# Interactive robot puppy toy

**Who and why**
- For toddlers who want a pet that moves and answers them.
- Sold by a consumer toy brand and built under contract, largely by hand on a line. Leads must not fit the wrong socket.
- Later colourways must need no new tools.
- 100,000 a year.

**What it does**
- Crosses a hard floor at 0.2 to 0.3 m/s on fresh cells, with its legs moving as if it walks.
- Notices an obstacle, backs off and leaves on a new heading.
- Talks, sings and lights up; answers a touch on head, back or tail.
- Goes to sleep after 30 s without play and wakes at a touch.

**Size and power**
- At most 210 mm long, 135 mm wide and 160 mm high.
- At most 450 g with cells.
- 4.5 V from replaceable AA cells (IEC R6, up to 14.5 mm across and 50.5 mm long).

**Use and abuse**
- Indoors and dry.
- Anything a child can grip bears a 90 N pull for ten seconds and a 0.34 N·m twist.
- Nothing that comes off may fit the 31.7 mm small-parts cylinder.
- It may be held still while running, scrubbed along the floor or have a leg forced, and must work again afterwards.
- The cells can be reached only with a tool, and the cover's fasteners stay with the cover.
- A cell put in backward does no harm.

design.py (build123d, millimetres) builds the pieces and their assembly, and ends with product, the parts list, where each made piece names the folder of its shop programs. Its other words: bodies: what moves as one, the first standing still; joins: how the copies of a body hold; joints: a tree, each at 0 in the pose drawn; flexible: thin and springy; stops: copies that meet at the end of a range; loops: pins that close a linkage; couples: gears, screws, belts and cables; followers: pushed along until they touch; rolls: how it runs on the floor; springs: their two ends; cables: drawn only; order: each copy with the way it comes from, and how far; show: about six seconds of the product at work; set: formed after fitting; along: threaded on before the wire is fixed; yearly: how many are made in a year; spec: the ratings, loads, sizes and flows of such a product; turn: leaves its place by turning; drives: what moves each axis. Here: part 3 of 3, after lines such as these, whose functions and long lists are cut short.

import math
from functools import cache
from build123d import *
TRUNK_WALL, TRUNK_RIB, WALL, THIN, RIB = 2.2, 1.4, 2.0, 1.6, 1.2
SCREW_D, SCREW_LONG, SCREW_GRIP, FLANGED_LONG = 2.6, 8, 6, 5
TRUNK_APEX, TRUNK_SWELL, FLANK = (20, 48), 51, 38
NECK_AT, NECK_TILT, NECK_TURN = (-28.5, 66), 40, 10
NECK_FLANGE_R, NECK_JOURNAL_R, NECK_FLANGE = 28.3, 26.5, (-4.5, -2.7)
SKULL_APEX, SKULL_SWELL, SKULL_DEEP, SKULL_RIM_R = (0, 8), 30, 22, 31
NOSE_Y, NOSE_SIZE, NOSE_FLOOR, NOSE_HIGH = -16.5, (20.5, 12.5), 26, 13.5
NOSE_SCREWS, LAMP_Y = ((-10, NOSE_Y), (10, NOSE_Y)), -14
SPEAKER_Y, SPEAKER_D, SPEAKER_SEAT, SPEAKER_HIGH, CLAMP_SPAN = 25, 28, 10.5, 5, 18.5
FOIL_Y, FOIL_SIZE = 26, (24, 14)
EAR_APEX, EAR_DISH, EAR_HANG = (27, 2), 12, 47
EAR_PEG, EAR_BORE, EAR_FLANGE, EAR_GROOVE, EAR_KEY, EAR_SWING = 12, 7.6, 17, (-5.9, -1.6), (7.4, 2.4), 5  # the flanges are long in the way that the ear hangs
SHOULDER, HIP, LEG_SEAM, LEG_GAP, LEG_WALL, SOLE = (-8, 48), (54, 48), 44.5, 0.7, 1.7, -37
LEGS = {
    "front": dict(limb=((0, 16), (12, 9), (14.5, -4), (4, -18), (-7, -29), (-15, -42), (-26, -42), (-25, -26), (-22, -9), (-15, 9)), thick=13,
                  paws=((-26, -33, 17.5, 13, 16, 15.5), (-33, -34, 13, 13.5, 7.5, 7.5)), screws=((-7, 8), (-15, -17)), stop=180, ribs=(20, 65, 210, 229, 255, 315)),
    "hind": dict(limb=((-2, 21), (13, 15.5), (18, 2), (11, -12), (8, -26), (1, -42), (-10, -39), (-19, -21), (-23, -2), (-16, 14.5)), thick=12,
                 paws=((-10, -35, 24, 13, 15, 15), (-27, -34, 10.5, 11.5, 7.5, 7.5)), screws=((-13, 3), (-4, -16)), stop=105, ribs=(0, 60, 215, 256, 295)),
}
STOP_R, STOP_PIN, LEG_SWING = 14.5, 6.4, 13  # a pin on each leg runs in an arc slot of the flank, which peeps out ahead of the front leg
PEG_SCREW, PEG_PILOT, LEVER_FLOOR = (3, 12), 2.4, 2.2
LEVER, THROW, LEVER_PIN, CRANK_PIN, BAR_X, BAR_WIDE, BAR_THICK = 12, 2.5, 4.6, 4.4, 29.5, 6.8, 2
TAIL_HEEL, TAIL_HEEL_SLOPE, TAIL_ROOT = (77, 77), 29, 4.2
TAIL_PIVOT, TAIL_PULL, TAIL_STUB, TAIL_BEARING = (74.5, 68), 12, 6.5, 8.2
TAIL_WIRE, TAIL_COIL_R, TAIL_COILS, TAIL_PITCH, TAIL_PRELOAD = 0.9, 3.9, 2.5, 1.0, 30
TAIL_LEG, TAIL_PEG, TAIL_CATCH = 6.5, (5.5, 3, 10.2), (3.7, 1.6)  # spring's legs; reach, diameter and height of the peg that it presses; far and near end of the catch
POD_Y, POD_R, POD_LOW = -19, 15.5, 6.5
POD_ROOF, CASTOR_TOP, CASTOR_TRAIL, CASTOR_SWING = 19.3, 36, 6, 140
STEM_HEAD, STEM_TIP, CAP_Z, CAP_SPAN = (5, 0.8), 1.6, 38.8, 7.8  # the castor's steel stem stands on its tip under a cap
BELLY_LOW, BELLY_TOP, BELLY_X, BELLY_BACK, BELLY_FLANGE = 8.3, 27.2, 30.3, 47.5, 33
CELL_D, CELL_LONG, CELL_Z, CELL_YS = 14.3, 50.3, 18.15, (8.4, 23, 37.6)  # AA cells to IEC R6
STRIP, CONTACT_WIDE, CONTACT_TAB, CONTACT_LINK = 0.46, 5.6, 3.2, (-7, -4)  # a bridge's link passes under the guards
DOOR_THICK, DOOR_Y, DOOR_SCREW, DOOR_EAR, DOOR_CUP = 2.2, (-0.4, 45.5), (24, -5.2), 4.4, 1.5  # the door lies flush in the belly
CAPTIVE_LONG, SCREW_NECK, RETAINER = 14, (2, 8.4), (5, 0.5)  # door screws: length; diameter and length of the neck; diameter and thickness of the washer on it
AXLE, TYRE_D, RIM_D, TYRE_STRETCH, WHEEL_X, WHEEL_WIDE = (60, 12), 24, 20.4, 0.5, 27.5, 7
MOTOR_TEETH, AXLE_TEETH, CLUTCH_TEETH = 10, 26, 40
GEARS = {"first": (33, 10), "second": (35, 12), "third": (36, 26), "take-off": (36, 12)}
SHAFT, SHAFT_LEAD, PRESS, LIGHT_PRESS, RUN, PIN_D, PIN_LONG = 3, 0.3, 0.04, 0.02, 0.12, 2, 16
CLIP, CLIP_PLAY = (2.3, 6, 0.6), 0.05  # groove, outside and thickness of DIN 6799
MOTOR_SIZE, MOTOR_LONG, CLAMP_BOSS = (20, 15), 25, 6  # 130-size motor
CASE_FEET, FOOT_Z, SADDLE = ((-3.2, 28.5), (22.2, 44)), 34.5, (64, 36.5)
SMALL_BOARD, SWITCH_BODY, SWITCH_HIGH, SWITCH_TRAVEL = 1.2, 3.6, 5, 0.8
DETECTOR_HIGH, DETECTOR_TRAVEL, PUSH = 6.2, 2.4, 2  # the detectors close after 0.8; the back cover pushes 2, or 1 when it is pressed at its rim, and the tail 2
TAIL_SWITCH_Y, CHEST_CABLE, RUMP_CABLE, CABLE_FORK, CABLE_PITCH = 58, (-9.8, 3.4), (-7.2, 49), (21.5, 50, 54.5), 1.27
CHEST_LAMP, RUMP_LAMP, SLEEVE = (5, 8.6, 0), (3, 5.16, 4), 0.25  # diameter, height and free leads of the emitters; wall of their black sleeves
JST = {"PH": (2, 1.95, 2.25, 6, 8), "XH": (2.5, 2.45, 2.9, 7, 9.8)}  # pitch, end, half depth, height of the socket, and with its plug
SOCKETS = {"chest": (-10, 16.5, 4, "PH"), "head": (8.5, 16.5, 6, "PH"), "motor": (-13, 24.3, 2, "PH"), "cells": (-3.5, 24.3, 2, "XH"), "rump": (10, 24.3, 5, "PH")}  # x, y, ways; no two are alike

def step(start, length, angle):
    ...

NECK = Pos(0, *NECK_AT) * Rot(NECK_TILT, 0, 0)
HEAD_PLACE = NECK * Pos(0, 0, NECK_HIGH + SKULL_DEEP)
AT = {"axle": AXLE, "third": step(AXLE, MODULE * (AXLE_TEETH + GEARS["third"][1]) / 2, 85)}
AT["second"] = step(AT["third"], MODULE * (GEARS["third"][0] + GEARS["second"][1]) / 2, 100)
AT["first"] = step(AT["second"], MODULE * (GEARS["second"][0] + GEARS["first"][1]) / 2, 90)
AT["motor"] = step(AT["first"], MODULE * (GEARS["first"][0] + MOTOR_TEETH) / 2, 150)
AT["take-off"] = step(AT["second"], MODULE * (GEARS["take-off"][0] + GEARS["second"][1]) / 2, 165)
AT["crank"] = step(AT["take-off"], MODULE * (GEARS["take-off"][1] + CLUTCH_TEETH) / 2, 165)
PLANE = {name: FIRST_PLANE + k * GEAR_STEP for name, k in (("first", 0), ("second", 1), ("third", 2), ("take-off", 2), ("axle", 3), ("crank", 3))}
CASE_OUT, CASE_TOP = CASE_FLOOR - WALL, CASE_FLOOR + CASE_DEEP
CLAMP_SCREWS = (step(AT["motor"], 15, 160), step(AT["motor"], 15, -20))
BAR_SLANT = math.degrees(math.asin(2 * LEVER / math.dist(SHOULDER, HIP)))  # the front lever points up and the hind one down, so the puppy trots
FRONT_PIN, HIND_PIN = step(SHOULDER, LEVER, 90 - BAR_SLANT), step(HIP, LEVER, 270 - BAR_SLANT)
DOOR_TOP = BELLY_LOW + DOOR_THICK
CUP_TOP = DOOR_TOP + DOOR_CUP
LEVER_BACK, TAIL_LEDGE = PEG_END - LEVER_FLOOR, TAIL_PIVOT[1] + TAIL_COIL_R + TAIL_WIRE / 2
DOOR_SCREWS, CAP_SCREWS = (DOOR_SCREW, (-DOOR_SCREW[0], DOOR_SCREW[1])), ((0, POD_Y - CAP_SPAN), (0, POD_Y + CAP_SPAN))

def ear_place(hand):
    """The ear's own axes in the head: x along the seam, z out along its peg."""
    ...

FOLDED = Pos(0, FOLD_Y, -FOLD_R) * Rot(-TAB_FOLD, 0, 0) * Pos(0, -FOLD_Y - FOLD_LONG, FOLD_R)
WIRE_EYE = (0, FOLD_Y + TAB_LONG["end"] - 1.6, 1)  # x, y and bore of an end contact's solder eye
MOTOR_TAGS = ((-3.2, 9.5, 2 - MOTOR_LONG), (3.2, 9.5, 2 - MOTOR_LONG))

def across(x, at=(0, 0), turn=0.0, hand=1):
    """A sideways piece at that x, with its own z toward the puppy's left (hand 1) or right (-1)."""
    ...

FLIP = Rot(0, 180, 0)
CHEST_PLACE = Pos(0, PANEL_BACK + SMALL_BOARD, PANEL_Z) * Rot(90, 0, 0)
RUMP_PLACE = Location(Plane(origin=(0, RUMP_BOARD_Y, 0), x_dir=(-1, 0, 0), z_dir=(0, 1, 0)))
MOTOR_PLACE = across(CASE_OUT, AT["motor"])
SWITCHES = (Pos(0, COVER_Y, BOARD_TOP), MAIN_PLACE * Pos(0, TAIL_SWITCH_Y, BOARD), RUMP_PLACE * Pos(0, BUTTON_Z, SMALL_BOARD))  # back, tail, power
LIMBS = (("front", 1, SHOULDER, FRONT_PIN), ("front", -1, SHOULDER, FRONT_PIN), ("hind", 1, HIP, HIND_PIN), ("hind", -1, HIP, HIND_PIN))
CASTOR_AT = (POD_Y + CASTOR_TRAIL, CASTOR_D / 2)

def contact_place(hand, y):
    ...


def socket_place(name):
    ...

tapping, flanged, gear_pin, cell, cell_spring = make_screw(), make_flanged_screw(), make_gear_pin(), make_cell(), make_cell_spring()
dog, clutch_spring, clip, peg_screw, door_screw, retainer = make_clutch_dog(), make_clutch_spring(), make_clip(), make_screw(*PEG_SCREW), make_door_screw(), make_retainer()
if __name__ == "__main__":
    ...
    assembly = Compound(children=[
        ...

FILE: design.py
        *[across(CASE_OUT - CLAMP_BOSS - WALL, at, 0, -1) * tapping for at in CLAMP_SCREWS],  # Chassis screw
        *[Pos(*at, FOOT_Z + WALL) * tapping for at in CASE_FEET],  # Chassis screw
        *[Pos(*at, CAP_Z + WALL) * tapping for at in CAP_SCREWS],  # Chassis screw
        *[Pos(*at, DOOR_TOP) * FLIP * door_screw for at in DOOR_SCREWS],  # Door screw
        *[Pos(*at, CUP_TOP) * retainer for at in DOOR_SCREWS],  # Retaining washer
        *[across(hand * LEVER_BACK, pivot, 0, -hand) * peg_screw for _, hand, pivot, _ in LIMBS],  # Lever screw
        *[across(hand * (BAR_X - 0.2), pin, 0, -hand) * flanged for _, hand, _, pin in LIMBS],  # Flanged screw
    ])


# ======== Product ========
WHITE, PINK, RED, IVORY = "white plastic", "#f272b6 plastic", "#e4142f plastic", "#efe8d0 plastic"
X, LEFT, RIGHT, UP, DOWN = [1, 0, 0], [1, 0, 0], [-1, 0, 0], [0, 0, 1], [0, 0, -1]
LEG_NAMES = ("front left", "front right", "hind left", "hind right")
LEG_JOINTS = ("left shoulder", "right shoulder", "left hip", "right hip")
GEAR_COPIES = {"first": "First gear-1", "second": "Second gear-1", "third": "Third gear-1", "take-off": "Take-off gear-1"}


def made(material, finish, *names):
    return {name: {"folder": name.lower().replace(" ", "_").replace("-", "_"), "material": material, "finish": finish} for name in names}


def special_screw(kind, long, neck=0):
    return {"bought": f"{kind} tapping screw {SCREW_D} x {long}", "material": "steel", "finish": "zinc steel", "grams": 0.5,
            "threads": [{"male": True, "d": SCREW_D, "pitch": -1.17, "from": [0, 0, -neck], "to": [0, 0, -long]}]}


def copies(name, first, last):
    return [f"{name}-{k}" for k in range(first, last + 1)]


def spot(place, *at):
    return [round(v, 3) for v in (place * Pos(*at)).position]


def way(place, *along):
    return [round(v, 5) for v in ((place * Pos(*along)).position - place.position).normalized()]


def hinge(name, on, moves, at, axis=X, **more):
    return {"name": name, "type": "hinge", "on": on, "moves": moves, "at": list(at), "axis": axis, **more}


def slide(name, place, travel):
    return {"name": name, "type": "slide", "on": "frame", "moves": name, "at": spot(place, 0, 0, 0), "axis": way(place, 0, 0, 1), "range": [-travel, 0]}


def put(names, source=None, travel=30):
    return {"put": [names] if isinstance(names, str) else names, **({"from": source, "travel": travel} if source else {})}


def group(name, first, *steps):
    return {"group": name, "steps": [put(first), *steps]}


def leg_steps(hand):
    """One side's legs go through its shell, and take their levers and bar from inside."""
    n, out, inward = (1, LEFT, RIGHT) if hand > 0 else (2, RIGHT, LEFT)
    return [put(f"@{LEG_NAMES[n - 1]}", out), put(f"@{LEG_NAMES[n + 1]}", out), put([f"Leg lever-{n}", f"Leg lever-{n + 2}"], inward, 45), put([f"Lever screw-{n}", f"Lever screw-{n + 2}"], inward, 45),
            put(f"Coupling bar-{n}", inward, 45), put([f"Flanged screw-{n}", f"Flanged screw-{n + 2}"], inward, 45)]


def at_plug(name, pin):
    """Where a lead enters its plug, from below."""
    ways, series = SOCKETS[name][2:]
    return ["frame", spot(socket_place(name), JST[series][0] * (pin - (ways + 1) / 2), 0, JST[series][4]), UP]


def at_contact(hand, y):
    """Where a lead is soldered into an end contact's eye."""
    tab = contact_place(hand, y) * FOLDED
    return ["frame", spot(tab, *WIRE_EYE[:2], STRIP + 0.3), way(tab, 0, 1, 0.2)]


def lead(colour, *through):
    return {"d": 1, "finish": f"{colour} plastic", "through": list(through)}


def neck_lead(colour, start, middle, x, y, name, pin):
    """From the head through the hollow neck, with a bow of slack below it."""
    end, back = at_plug(name, pin), way(NECK, 0, 0, -1)
    return lead(colour, ["head", spot(HEAD_PLACE, *start[0]), way(HEAD_PLACE, *start[1])], *(["head", spot(HEAD_PLACE, *at), way(HEAD_PLACE, *to)] for at, to in middle),
                ["head", spot(HEAD_PLACE, x, y, -SKULL_DEEP + 2), back], ["head", spot(NECK, x, y, NECK_FLANGE[0]), back],
                ["frame", [(x + end[1][0]) / 2, 2, 50 + y], [0, 1, 0]], end)


AHEAD, BEHIND = way(NECK, 0, 0, 1), way(NECK, 0, 0, -1)
MOTOR_NAME = "130 brushed motor 4.5 V, 7000 rpm, 1.2 A at stall, knurled 2 mm shaft"
SWITCH_NAME, DETECTOR_NAME = "soft tactile switch 6 x 6 x 5, 0.8 travel, 1.6 N", "detector switch 6 x 6 x 6.2, closes at 0.8 of 2.4 travel, 0.4 N"
PLUNGERS = (("back", "Detector plunger-1", "Back cover-1", DETECTOR_TRAVEL), ("tail", "Detector plunger-2", "Tail left-1", DETECTOR_TRAVEL), ("power", "Switch plunger-1", "Power button-1", SWITCH_TRAVEL))
COIL_LONG = TAIL_PITCH * TAIL_COILS
CORES = {name: [(pin, ((SOCKETS[name][2] + 1) / 2 - pin) * CABLE_PITCH) for pin in range(1, SOCKETS[name][2] + 1)] for name in ("chest", "rump")}  # of the flat cables
SOCKET_COPIES = [f"{name.capitalize()} socket-1" for name in SOCKETS]
LOBE = step((0, 0), EAR_APEX[0] + 5, 180 + EAR_HANG)  # where an ear is gripped
PAW = [LEG_SEAM + 10, *(a + b for a, b in zip(SHOULDER, LEGS["front"]["paws"][0]))]  # and a front paw

product = {
    "name": "Interactive robot puppy",
    "yearly": 100000,
    "pieces": {
        **made("ABS", WHITE, "Body right", "Body left", "Back cover", "Chest panel", "Neck", "Rear head shell", "Face", "Speaker clamp", "Belly", "Cell door"),
        **made("ABS", WHITE, *(f"{name.capitalize()} {half}" for name in LEG_NAMES for half in ("outer", "inner"))),
        **made("ABS", PINK, "Nose", "Ear left", "Ear right", "Power button"),  # the nose is a translucent pink, which the lamp shines through
        **made("ABS", RED, "Collar", "Tail left", "Tail right", "Wheel", "Castor wheel"),
        **made("ABS", IVORY, "Gear case", "Gear lid", "Motor clamp"),
        **made("acetal (POM)", WHITE, "Motor pinion", "First gear", "Second gear", "Third gear", "Take-off gear", "Axle gear", "Clutch gear", "Clutch dog", "Crank", "Leg lever", "Coupling bar", "Castor fork", "Castor cap"),
        **made("TPE", "dark grey rubber", "Tyre"),
        **made("cold-heading steel C10C", "nickel", "Axle", "Crank shaft", "Castor pin", "Castor stem"),
        **{name: {**piece, "set": True} for name, piece in made("steel DC01", "nickel", "End contact", "Bridge contact").items()},
        **made("spring steel", "nickel", "Cell spring"),
        **made("stainless steel 304", "stainless steel", "Clutch spring"),
        **made("spring steel", "steel", "Tail spring"),
        **made("FR4", "green", "Main board", "Chest board", "Rump board"),
        **{f"{name} screw": {"bought": f"TAPPING {SCREW_D}x{SCREW_LONG}"} for name in ("Body", "Head", "Leg", "Chassis")},
        "Lever screw": {"bought": "TAPPING {}x{}".format(*PEG_SCREW)},
        "Flanged screw": special_screw("washer-head", FLANGED_LONG),
        "Door screw": special_screw("necked captive", CAPTIVE_LONG, SCREW_NECK[1]),
        "Retaining washer": {"bought": "nylon retaining washer for a 2.6 captive screw", "material": "PA6", "finish": "white plastic", "grams": 0.01, "flexible": True},
        "Gear pin": {"bought": f"ISO2338 {PIN_D}x{PIN_LONG}"},
        "Clip": {"bought": f"DIN6799 {CLIP[0]}"},
        "Cell": {"bought": "CELL AA"},
        "Nose lamp": {"bought": "LED 5"},
        "Motor": {"bought": MOTOR_NAME, "material": "steel", "finish": "zinc steel", "grams": 16},
        "Motor shaft": {"bought": MOTOR_NAME, "material": "steel", "finish": "steel", "grams": 0.8},
        "Speaker": {"bought": "speaker 28 mm, 16 ohm 1 W", "material": "ABS", "finish": "black plastic", "grams": 5},
        "Touch foil": {"bought": "self-adhesive copper foil pad 24 x 14", "material": "copper", "finish": "copper", "grams": 0.3},
        "Switch": {"bought": SWITCH_NAME, "material": "PA6", "finish": "black plastic", "grams": 0.2},
        "Switch plunger": {"bought": SWITCH_NAME, "material": "PA6", "finish": "grey plastic", "grams": 0.05},
        "Detector": {"bought": DETECTOR_NAME, "material": "PA6", "finish": "black plastic", "grams": 0.2},
        "Detector plunger": {"bought": DETECTOR_NAME, "material": "PA6", "finish": "white plastic", "grams": 0.02},
        "Chest emitter": {"bought": "infrared LED 5 mm, 940 nm, 20 mA, 0.03 W", "material": "PC", "finish": "black plastic", "grams": 0.3},
        "Rump emitter": {"bought": "infrared LED 3 mm, 940 nm, 20 mA, 0.03 W", "material": "PC", "finish": "black plastic", "grams": 0.1},
        **{f"{name} sleeve": {"bought": f"black heat-shrink tube for a {d} mm LED", "material": "HDPE", "finish": "black plastic", "grams": 0.03} for name, d in (("Chest", CHEST_LAMP[0]), ("Rump", RUMP_LAMP[0]))},
        "Receiver": {"bought": "infrared receiver module IRM-H638T, 38 kHz, with daylight filter", "material": "PC", "finish": "black plastic", "grams": 0.1},
        **{f"{name.capitalize()} {part}": {"bought": f"JST {series} {ways}-way {part}, {3 if series == 'XH' else 2} A", "material": "PA6", "finish": IVORY, "grams": round(0.1 * ways, 1)}
           for name, (_, _, ways, series) in SOCKETS.items() for part in ("socket", "plug")},
    },
    "bodies": {
        "frame": ["Body right-1"],
        # The axle gear and the clutch gear turn with their shafts only by their sprung teeth, which ride over near 37 mN m when a wheel is held or forced or a bar jams
        "axle": ["Axle-1", "Clutch dog-2", "Axle gear-1", "Clutch spring-2", "Clip-2", *copies("Wheel", 1, 2), *copies("Tyre", 1, 2)],
        "rotor": ["Motor shaft-1", "Motor pinion-1"],
        **{f"{name} gear": [copy] for name, copy in GEAR_COPIES.items()},
        "crank": ["Crank shaft-1", "Clutch dog-1", "Clutch gear-1", "Clutch spring-1", "Clip-1", *copies("Crank", 1, 2)],
        **{f"{name} leg": [f"{name.capitalize()} outer-1", f"{name.capitalize()} inner-1", f"Leg lever-{k}", f"Lever screw-{k}", f"Flanged screw-{k}", *copies("Leg screw", 2 * k - 1, 2 * k)]
           for k, name in enumerate(LEG_NAMES, 1)},
        "left bar": ["Coupling bar-1"],
        "right bar": ["Coupling bar-2"],
        "castor": ["Castor fork-1", "Castor pin-1", "Castor stem-1", "Clip-3"],
        "castor wheel": ["Castor wheel-1"],
        "head": ["Rear head shell-1", "Face-1", "Nose-1", "Neck-1", "Touch foil-1", "Nose lamp-1", "Speaker-1", "Speaker clamp-1", *copies("Head screw", 1, 11)],
        "left ear": ["Ear left-1"],
        "right ear": ["Ear right-1"],
        "tail": ["Tail left-1", "Tail right-1"],
        "back cover": ["Back cover-1"],
        "power button": ["Power button-1"],
        **{f"{name} switch": [pin] for name, pin, _, _ in PLUNGERS},
    },
    "joins": [
        *([copy, "Axle-1", "press"] for copy in ("Clutch dog-2", "Wheel-1", "Wheel-2")),  # the dogs onto knurls, the wheels and cranks onto flats
        *([copy, "Crank shaft-1", "press"] for copy in ("Clutch dog-1", "Crank-1", "Crank-2")),
        *([f"Clip-{k}", rod, "snap"] for k, rod in enumerate(("Crank shaft-1", "Axle-1", "Castor stem-1"), 1)),
        *([copy, "Gear case-1", "press"] for copy in copies("Gear pin", 1, 4)),
        *([copy, "Belly-1", "stake"] for copy in copies("End contact", 1, 2) + copies("Bridge contact", 1, 2)),  # their tabs are folded over
        *([f"Tyre-{k}", f"Wheel-{k}", "press"] for k in (1, 2)),  # stretched over the rim's ridge
        ["Motor pinion-1", "Motor shaft-1", "press"], ["Castor pin-1", "Castor fork-1", "press"], ["Castor stem-1", "Castor fork-1", "press"],
        ["Nose lamp-1", "Face-1", "glue"], ["Touch foil-1", "Face-1", "glue"],
        ["Tail left-1", "Tail right-1", "weld"],  # ultrasonic; the ridge that melts away isn't drawn
        ["Cell spring-1", "Bridge contact-1", "solder"], ["Cell spring-2", "Bridge contact-2", "solder"], ["Cell spring-3", "End contact-2", "solder"],
        *([copy, "Main board-1", "solder"] for copy in copies("Detector", 1, 2) + SOCKET_COPIES),
        *([copy, "Chest board-1", "solder"] for copy in ("Chest emitter-1", "Receiver-1")),
        *([copy, "Rump board-1", "solder"] for copy in ("Rump emitter-1", "Receiver-2", "Switch-1")),
        *([f"{name} sleeve-1", f"{name} emitter-1", "press"] for name in ("Chest", "Rump")),  # shrunk on
        *([copy.replace("socket", "plug"), copy, "press"] for copy in SOCKET_COPIES),  # held by their contacts and a detent, and pulled by hand
    ],
    # Gears, shafts, bars, journals and the castor's stem run in grease. The neck, ears and tail have no drive: a hand moves them.
    "joints": [
        hinge("rear axle", "frame", "axle", (0, *AXLE)),
        hinge("rotor", "frame", "rotor", (CASE_OUT, *AT["motor"])),
        *(hinge(f"{name} gear", "frame", f"{name} gear", (PLANE[name], *AT[name])) for name in GEARS),
        hinge("crank", "frame", "crank", (0, *AT["crank"])),
        *(hinge(joint, "frame", f"{name} leg", (hand * FLANK, *pivot), range=[-LEG_SWING, LEG_SWING]) for joint, name, (_, hand, pivot, _) in zip(LEG_JOINTS, LEG_NAMES, LIMBS)),
        *(hinge(f"{side} bar", f"hind {side} leg", f"{side} bar", (hand * (BAR_X + 1), *HIND_PIN)) for side, hand in (("left", 1), ("right", -1))),
        hinge("castor swivel", "frame", "castor", (0, POD_Y, POD_ROOF), UP, range=[-CASTOR_SWING, CASTOR_SWING]),
        hinge("castor wheel", "castor", "castor wheel", (0, *CASTOR_AT)),
        hinge("neck", "frame", "head", (0, *NECK_AT), AHEAD, range=[-NECK_TURN, NECK_TURN], holds_by="hand"),
        *(hinge(f"{side} ear", "head", f"{side} ear", spot(HEAD_PLACE * ear_place(hand), 0, 0, -3), way(HEAD_PLACE * ear_place(hand), 0, 0, 1), range=[-EAR_SWING, EAR_SWING], holds_by="hand")
          for side, hand in (("left", 1), ("right", -1))),
        hinge("tail", "frame", "tail", (0, *TAIL_PIVOT), range=[-TAIL_PULL, 0]),
        slide("back cover", SWITCHES[0], PUSH),
        slide("power button", SWITCHES[2], SWITCH_TRAVEL),
        *(slide(f"{name} switch", place, travel) for (name, _, _, travel), place in zip(PLUNGERS, SWITCHES)),
    ],
    "stops": [
        *({"joint": joint, "at": at, "between": [f"{name.capitalize()} inner-1", f"Body {name.split()[1]}-1"]} for joint, name in zip(LEG_JOINTS, LEG_NAMES) for at in (-LEG_SWING, LEG_SWING)),
        *({"joint": "castor swivel", "at": at, "between": ["Castor fork-1", "Belly-1"]} for at in (-CASTOR_SWING, CASTOR_SWING)),
        {"joint": "neck", "at": NECK_TURN, "between": ["Neck-1", "Body left-1"]},
        {"joint": "neck", "at": -NECK_TURN, "between": ["Neck-1", "Body right-1"]},
        *({"joint": f"{side} ear", "at": hand * at, "between": [f"Ear {side}-1", shell]} for side, hand in (("left", 1), ("right", -1)) for at, shell in ((EAR_SWING, "Face-1"), (-EAR_SWING, "Rear head shell-1"))),
        *({"joint": "tail", "at": at, "between": ["Tail left-1", "Body left-1"]} for at in (0, -TAIL_PULL)),
        {"joint": "back cover", "at": 0, "between": ["Back cover-1", "Body left-1"]},
        {"joint": "back cover", "at": -PUSH, "between": ["Back cover-1", "Main board-1"]},
        {"joint": "power button", "at": 0, "between": ["Power button-1", "Body left-1"]},
    ],
    "couples": [
        {"follows": "third gear", "drive": "rear axle", "ratio": -AXLE_TEETH / GEARS["third"][1], "between": ["Third gear-1", "Axle gear-1"]},
        {"follows": "second gear", "drive": "third gear", "ratio": -GEARS["third"][0] / GEARS["second"][1], "between": ["Second gear-1", "Third gear-1"]},
        {"follows": "first gear", "drive": "second gear", "ratio": -GEARS["second"][0] / GEARS["first"][1], "between": ["First gear-1", "Second gear-1"]},
        {"follows": "rotor", "drive": "first gear", "ratio": -GEARS["first"][0] / MOTOR_TEETH, "between": ["Motor pinion-1", "First gear-1"]},
        {"follows": "take-off gear", "drive": "second gear", "ratio": -GEARS["second"][1] / GEARS["take-off"][0], "between": ["Take-off gear-1", "Second gear-1"]},
        {"follows": "crank", "drive": "take-off gear", "ratio": -GEARS["take-off"][1] / CLUTCH_TEETH, "between": ["Clutch gear-1", "Take-off gear-1"]},
    ],
    "loops": [loop for side, hand in (("left", 1), ("right", -1)) for loop in (
        {"between": [f"{side} bar", f"front {side} leg"], "at": [hand * (BAR_X + 1), *FRONT_PIN], "axis": X},
        {"between": [f"{side} bar", "crank"], "type": "slot", "at": [hand * (BAR_X + 1), *step(AT["crank"], THROW, 90 * hand - BAR_SLANT)], "axis": X, "along": [0, *step((0, 0), 1, 90 - BAR_SLANT)]})],
    "followers": [{"joint": f"{name} switch", "between": [pin, copy], "toward": 1} for name, pin, copy, _ in PLUNGERS],
    "springs": [{"copy": "Tail spring-1", "from": ["frame", [-TAIL_ROOT - 0.7, TAIL_PIVOT[0] - TAIL_LEG, TAIL_PIVOT[1] + TAIL_COIL_R]],
                 "to": ["tail", [-TAIL_ROOT - 0.7 - COIL_LONG, TAIL_PIVOT[0] - TAIL_LEG, TAIL_PIVOT[1] - TAIL_COIL_R]]}],
    "rolls": {"along": [0, -1, 0], "wheels": [["rear axle", "Tyre-1", "Tyre-2"], ["castor wheel", "Castor wheel-1"]], "driven_by": "rear axle"},
    # The motor gives 1 mN m at 7000 rpm; through 34.65:1 at 65% that is 22.5 mN m at the axle, at 200 rpm or 0.25 m/s. The tyres spin near 13 mN m and the axle's clutch slips
    # near 37, which is 17 MPa in the last teeth; with both clutches slipping the motor still turns, at 0.65 A.
    "drives": [{"joint": "rear axle", "by": ["Motor-1", "Motor shaft-1"], "rated": 0.0225, "peak": 0.037, "speed": 1200}],
    # Supply: 4.5 V from three AA cells, on a JST XH plug (3 A) that fits no other socket, through a 1.1 A resettable fuse, the polarity guard Q7 and the power switch Q2; 0.5 A running, 1.3 A at the start.
    # The power button turns Q2 on and off through the latch U3, whatever the controller does. Logic: 3 V, 40 mA from the regulator U4. Latch and regulator each lie behind a diode and a store that bridge the cells' dips.
    # Motor: the bridge Q3 to Q6 (4 A, coasts at rest) and a 0.5 A resettable fuse of its own, on J3. Speaker: the speech controller U1 through Q1; nose lamp: U1; touch foil: U2, by a screened lead;
    # all three on J4. Chest infrared pair: U1, on J5. Rear infrared pair and power button: on J6. Back and tail switches: on the main board. Leads are 26 AWG, on JST PH plugs (2 A).
    # U1 sleeps after 30 s, and then turns off both infrared receivers, which one of its ports feeds.
    "cables": [
        lead("red", at_contact(1, CELL_YS[0]), ["frame", [14, 6, 39], [-0.7, 0.2, 0.7]], ["frame", [1, 19, 52], [-0.4, 0.5, 0.7]], at_plug("cells", 1)),
        lead("black", at_contact(-1, CELL_YS[2]), ["frame", [-18, 31, 33], [0.3, -0.9, 0.3]], ["frame", [-10, 20, 45], [0.4, -0.1, 0.9]], at_plug("cells", 2)),
        *(lead(colour, ["frame", spot(MOTOR_PLACE, *tag), UP], ["frame", [-23 + 2 * k, 42 + 2 * k, 66.5 + k], [0, -1, 0]], ["frame", [-22.5 + k, 33 - k, 62], [0.1, -0.6, -0.8]],
               ["frame", [-18 + k, 26.5 + k, 56.5 - k], [0.8, -0.6, 0]], at_plug("motor", 2 - k)) for k, (colour, tag) in enumerate(zip(("orange", "brown"), MOTOR_TAGS))),
        *(neck_lead("yellow", ((x * 2, SPEAKER_Y - 10, 2.6 - SPEAKER_SEAT), (0, -0.5, 1)), [((x * 1.5, 7, -3), (0, -1, 0))], x, 2, "head", pin) for x, pin in ((-3, 6), (-1, 5))),
        *(neck_lead(colour, ((x, LAMP_Y, NOSE_FLOOR - WALL - 5), (0, 0, -1)), [], x + 1, -4, "head", pin) for colour, x, pin in (("green", 1, 3), ("red", -1, 4))),
        neck_lead("blue", ((3, FOIL_Y - 4, 32), (0, -0.3, -1)), [((3, 4, 6), (0, -0.5, -1))], 3, -1, "head", 1),  # its screen ends on pin 2
        *(lead("grey", ["frame", spot(CHEST_PLACE, CHEST_CABLE[0] + off, CHEST_CABLE[1], 0), [0, 1, 0]], ["frame", [CHEST_CABLE[0] + off, -22, 35], [0, 1, 0.1]],
               ["frame", [CHEST_CABLE[0] + off, 8, 44], [0, 1, 0.7]], at_plug("chest", pin)) for pin, off in CORES["chest"]),
        *(lead("grey", ["frame", spot(RUMP_PLACE, RUMP_CABLE[0], RUMP_CABLE[1] + off, 0), [0, -1, 0]], ["frame", [13, 74, 51 + off], [1, -0.1, 0.2]], ["frame", [22, 65, 54 + off], [0, -1, 0.1]],
               ["frame", [*CABLE_FORK[:2], CABLE_FORK[2] + off], [0, -1, 0]], ["frame", [22.5, 34, 55 + off], [0, -1, 0]], ["frame", [18, 24.3, 56 + off], [-1, 0, 0]], at_plug("rump", pin)) for pin, off in CORES["rump"]),
    ],
    "order": [
        *(group(name, rod, put(f"Clutch dog-{k}", LEFT, 35), put(gear, LEFT), put(f"Clutch spring-{k}", LEFT), put(f"Clip-{k}", DOWN, 8))
          for k, (name, rod, gear) in enumerate((("crank shaft", "Crank shaft-1", "Clutch gear-1"), ("axle", "Axle-1", "Axle gear-1")), 1)),
        *(group(f"wheel {k}", f"Wheel-{k}", put(f"Tyre-{k}", LEFT, 10)) for k in (1, 2)),

        group("gearbox", "Gear case-1", put(copies("Gear pin", 1, 4), LEFT), put(["Motor-1", "Motor shaft-1"], RIGHT), put("Motor clamp-1", RIGHT), put(copies("Chassis screw", 4, 5), RIGHT),
              put("Motor pinion-1", LEFT), put("First gear-1", LEFT), put("Second gear-1", LEFT), put("Third gear-1", LEFT), put("Take-off gear-1", LEFT),
              put("@crank shaft", LEFT, 55), put("@axle", LEFT, 55), put("Gear lid-1", LEFT), put(copies("Chassis screw", 1, 3), LEFT),
              put("Crank-1", LEFT, 12), put("Crank-2", RIGHT, 12), put("@wheel 1", LEFT, 12), put("@wheel 2", RIGHT, 12)),
        group("castor", "Castor fork-1", put("Castor stem-1", DOWN, 36), put("Castor wheel-1", DOWN, 18), put("Castor pin-1", LEFT, 22)),
        *(group(f"contact {k}", plate, put(f"Cell spring-{k}", source, 8)) for k, (plate, source) in enumerate((("Bridge contact-1", LEFT), ("Bridge contact-2", RIGHT), ("End contact-2", LEFT)), 1)),
        group("chassis", "Belly-1", put("End contact-1", DOWN), *(put(f"@contact {k}", DOWN) for k in (1, 2, 3)), put("@castor", DOWN, 35), put("Clip-3", LEFT, 10), put("Castor cap-1", UP, 10),
              put("@gearbox", UP, 40), put(copies("Chassis screw", 6, 9), UP, 35)),
        group("face", "Face-1", put("Nose-1", AHEAD, 15), put(copies("Head screw", 6, 7), BEHIND, 35), put("Nose lamp-1", BEHIND, 35), put("Touch foil-1", BEHIND, 40)),
        group("neck", "Neck-1", put("Collar-1", BEHIND, 18)),
        group("head", "Rear head shell-1", put("Speaker-1", AHEAD), put("Speaker clamp-1", AHEAD), put(copies("Head screw", 8, 9), AHEAD), put(["Ear left-1", "Ear right-1"], AHEAD, 55),
              put("@face", AHEAD), put(copies("Head screw", 1, 5), BEHIND, 45), put("@neck", BEHIND), put(copies("Head screw", 10, 11), BEHIND)),
        *(group(name, f"{name.capitalize()} outer-1", put(f"{name.capitalize()} inner-1", [-hand, 0, 0], 10), put(copies("Leg screw", 2 * k - 1, 2 * k), [-hand, 0, 0], 20))
          for k, (name, (_, hand, _, _)) in enumerate(zip(LEG_NAMES, LIMBS), 1)),
        group("tail", "Tail right-1", put("Tail left-1", LEFT, 10), put("Tail spring-1", RIGHT, 15)),
        # The leads are plugged in while the board is still outside the shell.
        group("main board", "Main board-1", put(["Detector-1", "Detector plunger-1"], UP, 8), put(["Detector-2", "Detector plunger-2"], DOWN, 8),
              put(SOCKET_COPIES, DOWN, 10), *(put(copy.replace("socket", "plug"), DOWN, 12) for copy in SOCKET_COPIES), put("Back cover-1", UP, 10)),
        group("chest", "Chest board-1", put(["Chest emitter-1", "Receiver-1"], [0, -1, 0], 8), put("Chest sleeve-1", [0, -1, 0], 12), put("Chest panel-1", [0, -1, 0], 15)),
        group("rump board", "Rump board-1", put(["Rump emitter-1", "Receiver-2"], [0, 1, 0], 8), put("Rump sleeve-1", [0, 1, 0], 12), put(["Switch-1", "Switch plunger-1"], [0, 1, 0], 8)),
        group("left side", "Body left-1", *leg_steps(1)),
        put("Body right-1"), *leg_steps(-1),
        *(put(name, LEFT, 75) for name in ("@chassis", "@tail", "@rump board", "Power button-1", "@chest", "@head", "@main board")),
        put("@left side", LEFT, 65), put(copies("Body screw", 1, 5), RIGHT, 70),
        *(put(copy, DOWN) for copy in copies("Cell", 1, 3)), put(copies("Retaining washer", 1, 2), DOWN, 10),
        {**put("Cell door-1", DOWN, 15), "turn": {"at": [0, DOOR_Y[1], BELLY_LOW], "axis": X, "angle": 35}}, put(copies("Door screw", 1, 2), DOWN, 20),
    ],
    "show": [
        {"move": {"power button": -SWITCH_TRAVEL}, "seconds": 0.2},
        {"move": {"power button": 0, "back cover": -PUSH}, "light": True, "seconds": 0.2},
        {"move": {"back cover": 0}, "light": True, "seconds": 0.2},
        {"move": {"rear axle": 1200, "neck": NECK_TURN, "left ear": EAR_SWING, "right ear": EAR_SWING}, "seconds": 2, "steady": True},
        {"move": {"tail": -TAIL_PULL, "neck": -NECK_TURN, "left ear": -EAR_SWING, "right ear": -EAR_SWING}, "seconds": 0.7},
        {"move": {"tail": 0, "castor swivel": CASTOR_SWING}, "seconds": 0.5},
        {"move": {"rear axle": 0, "neck": 0, "left ear": 0, "right ear": 0}, "seconds": 2, "steady": True},
        {"move": {"castor swivel": 0}, "seconds": 0.4},
    ],
    # A toddler's toy bears, for ten seconds, a pull of 90 N and a twist of 0.34 N m on whatever can be gripped; the door bears the cells in a fall.
    "spec": {"size": [None, None, 140], "grams": 379, "volts": 4.5, "loads": [
        {"on": "Ear left-1", "newtons": 90, "way": way(HEAD_PLACE * ear_place(1), 0, 0, 1), "at": spot(HEAD_PLACE * ear_place(1), *LOBE, EAR_DISH - 1)}, {"joint": "left ear", "newton_metres": 0.34},
        {"on": "Front left outer-1", "newtons": 90, "way": LEFT, "at": PAW}, {"joint": "left shoulder", "newtons": 90},
        {"on": "Cell door-1", "newtons": 90, "way": DOWN, "at": [0, CELL_YS[1], DOOR_TOP]}, {"on": "Wheel-1", "newtons": 90, "way": LEFT},
        {"on": "Nose-1", "newtons": 90, "way": AHEAD}, {"joint": "neck", "newton_metres": 1},
        {"on": "Tail left-1", "newtons": 90, "way": UP}, {"joint": "tail", "newtons": 50}, {"joint": "back cover", "newtons": 50}]},
}
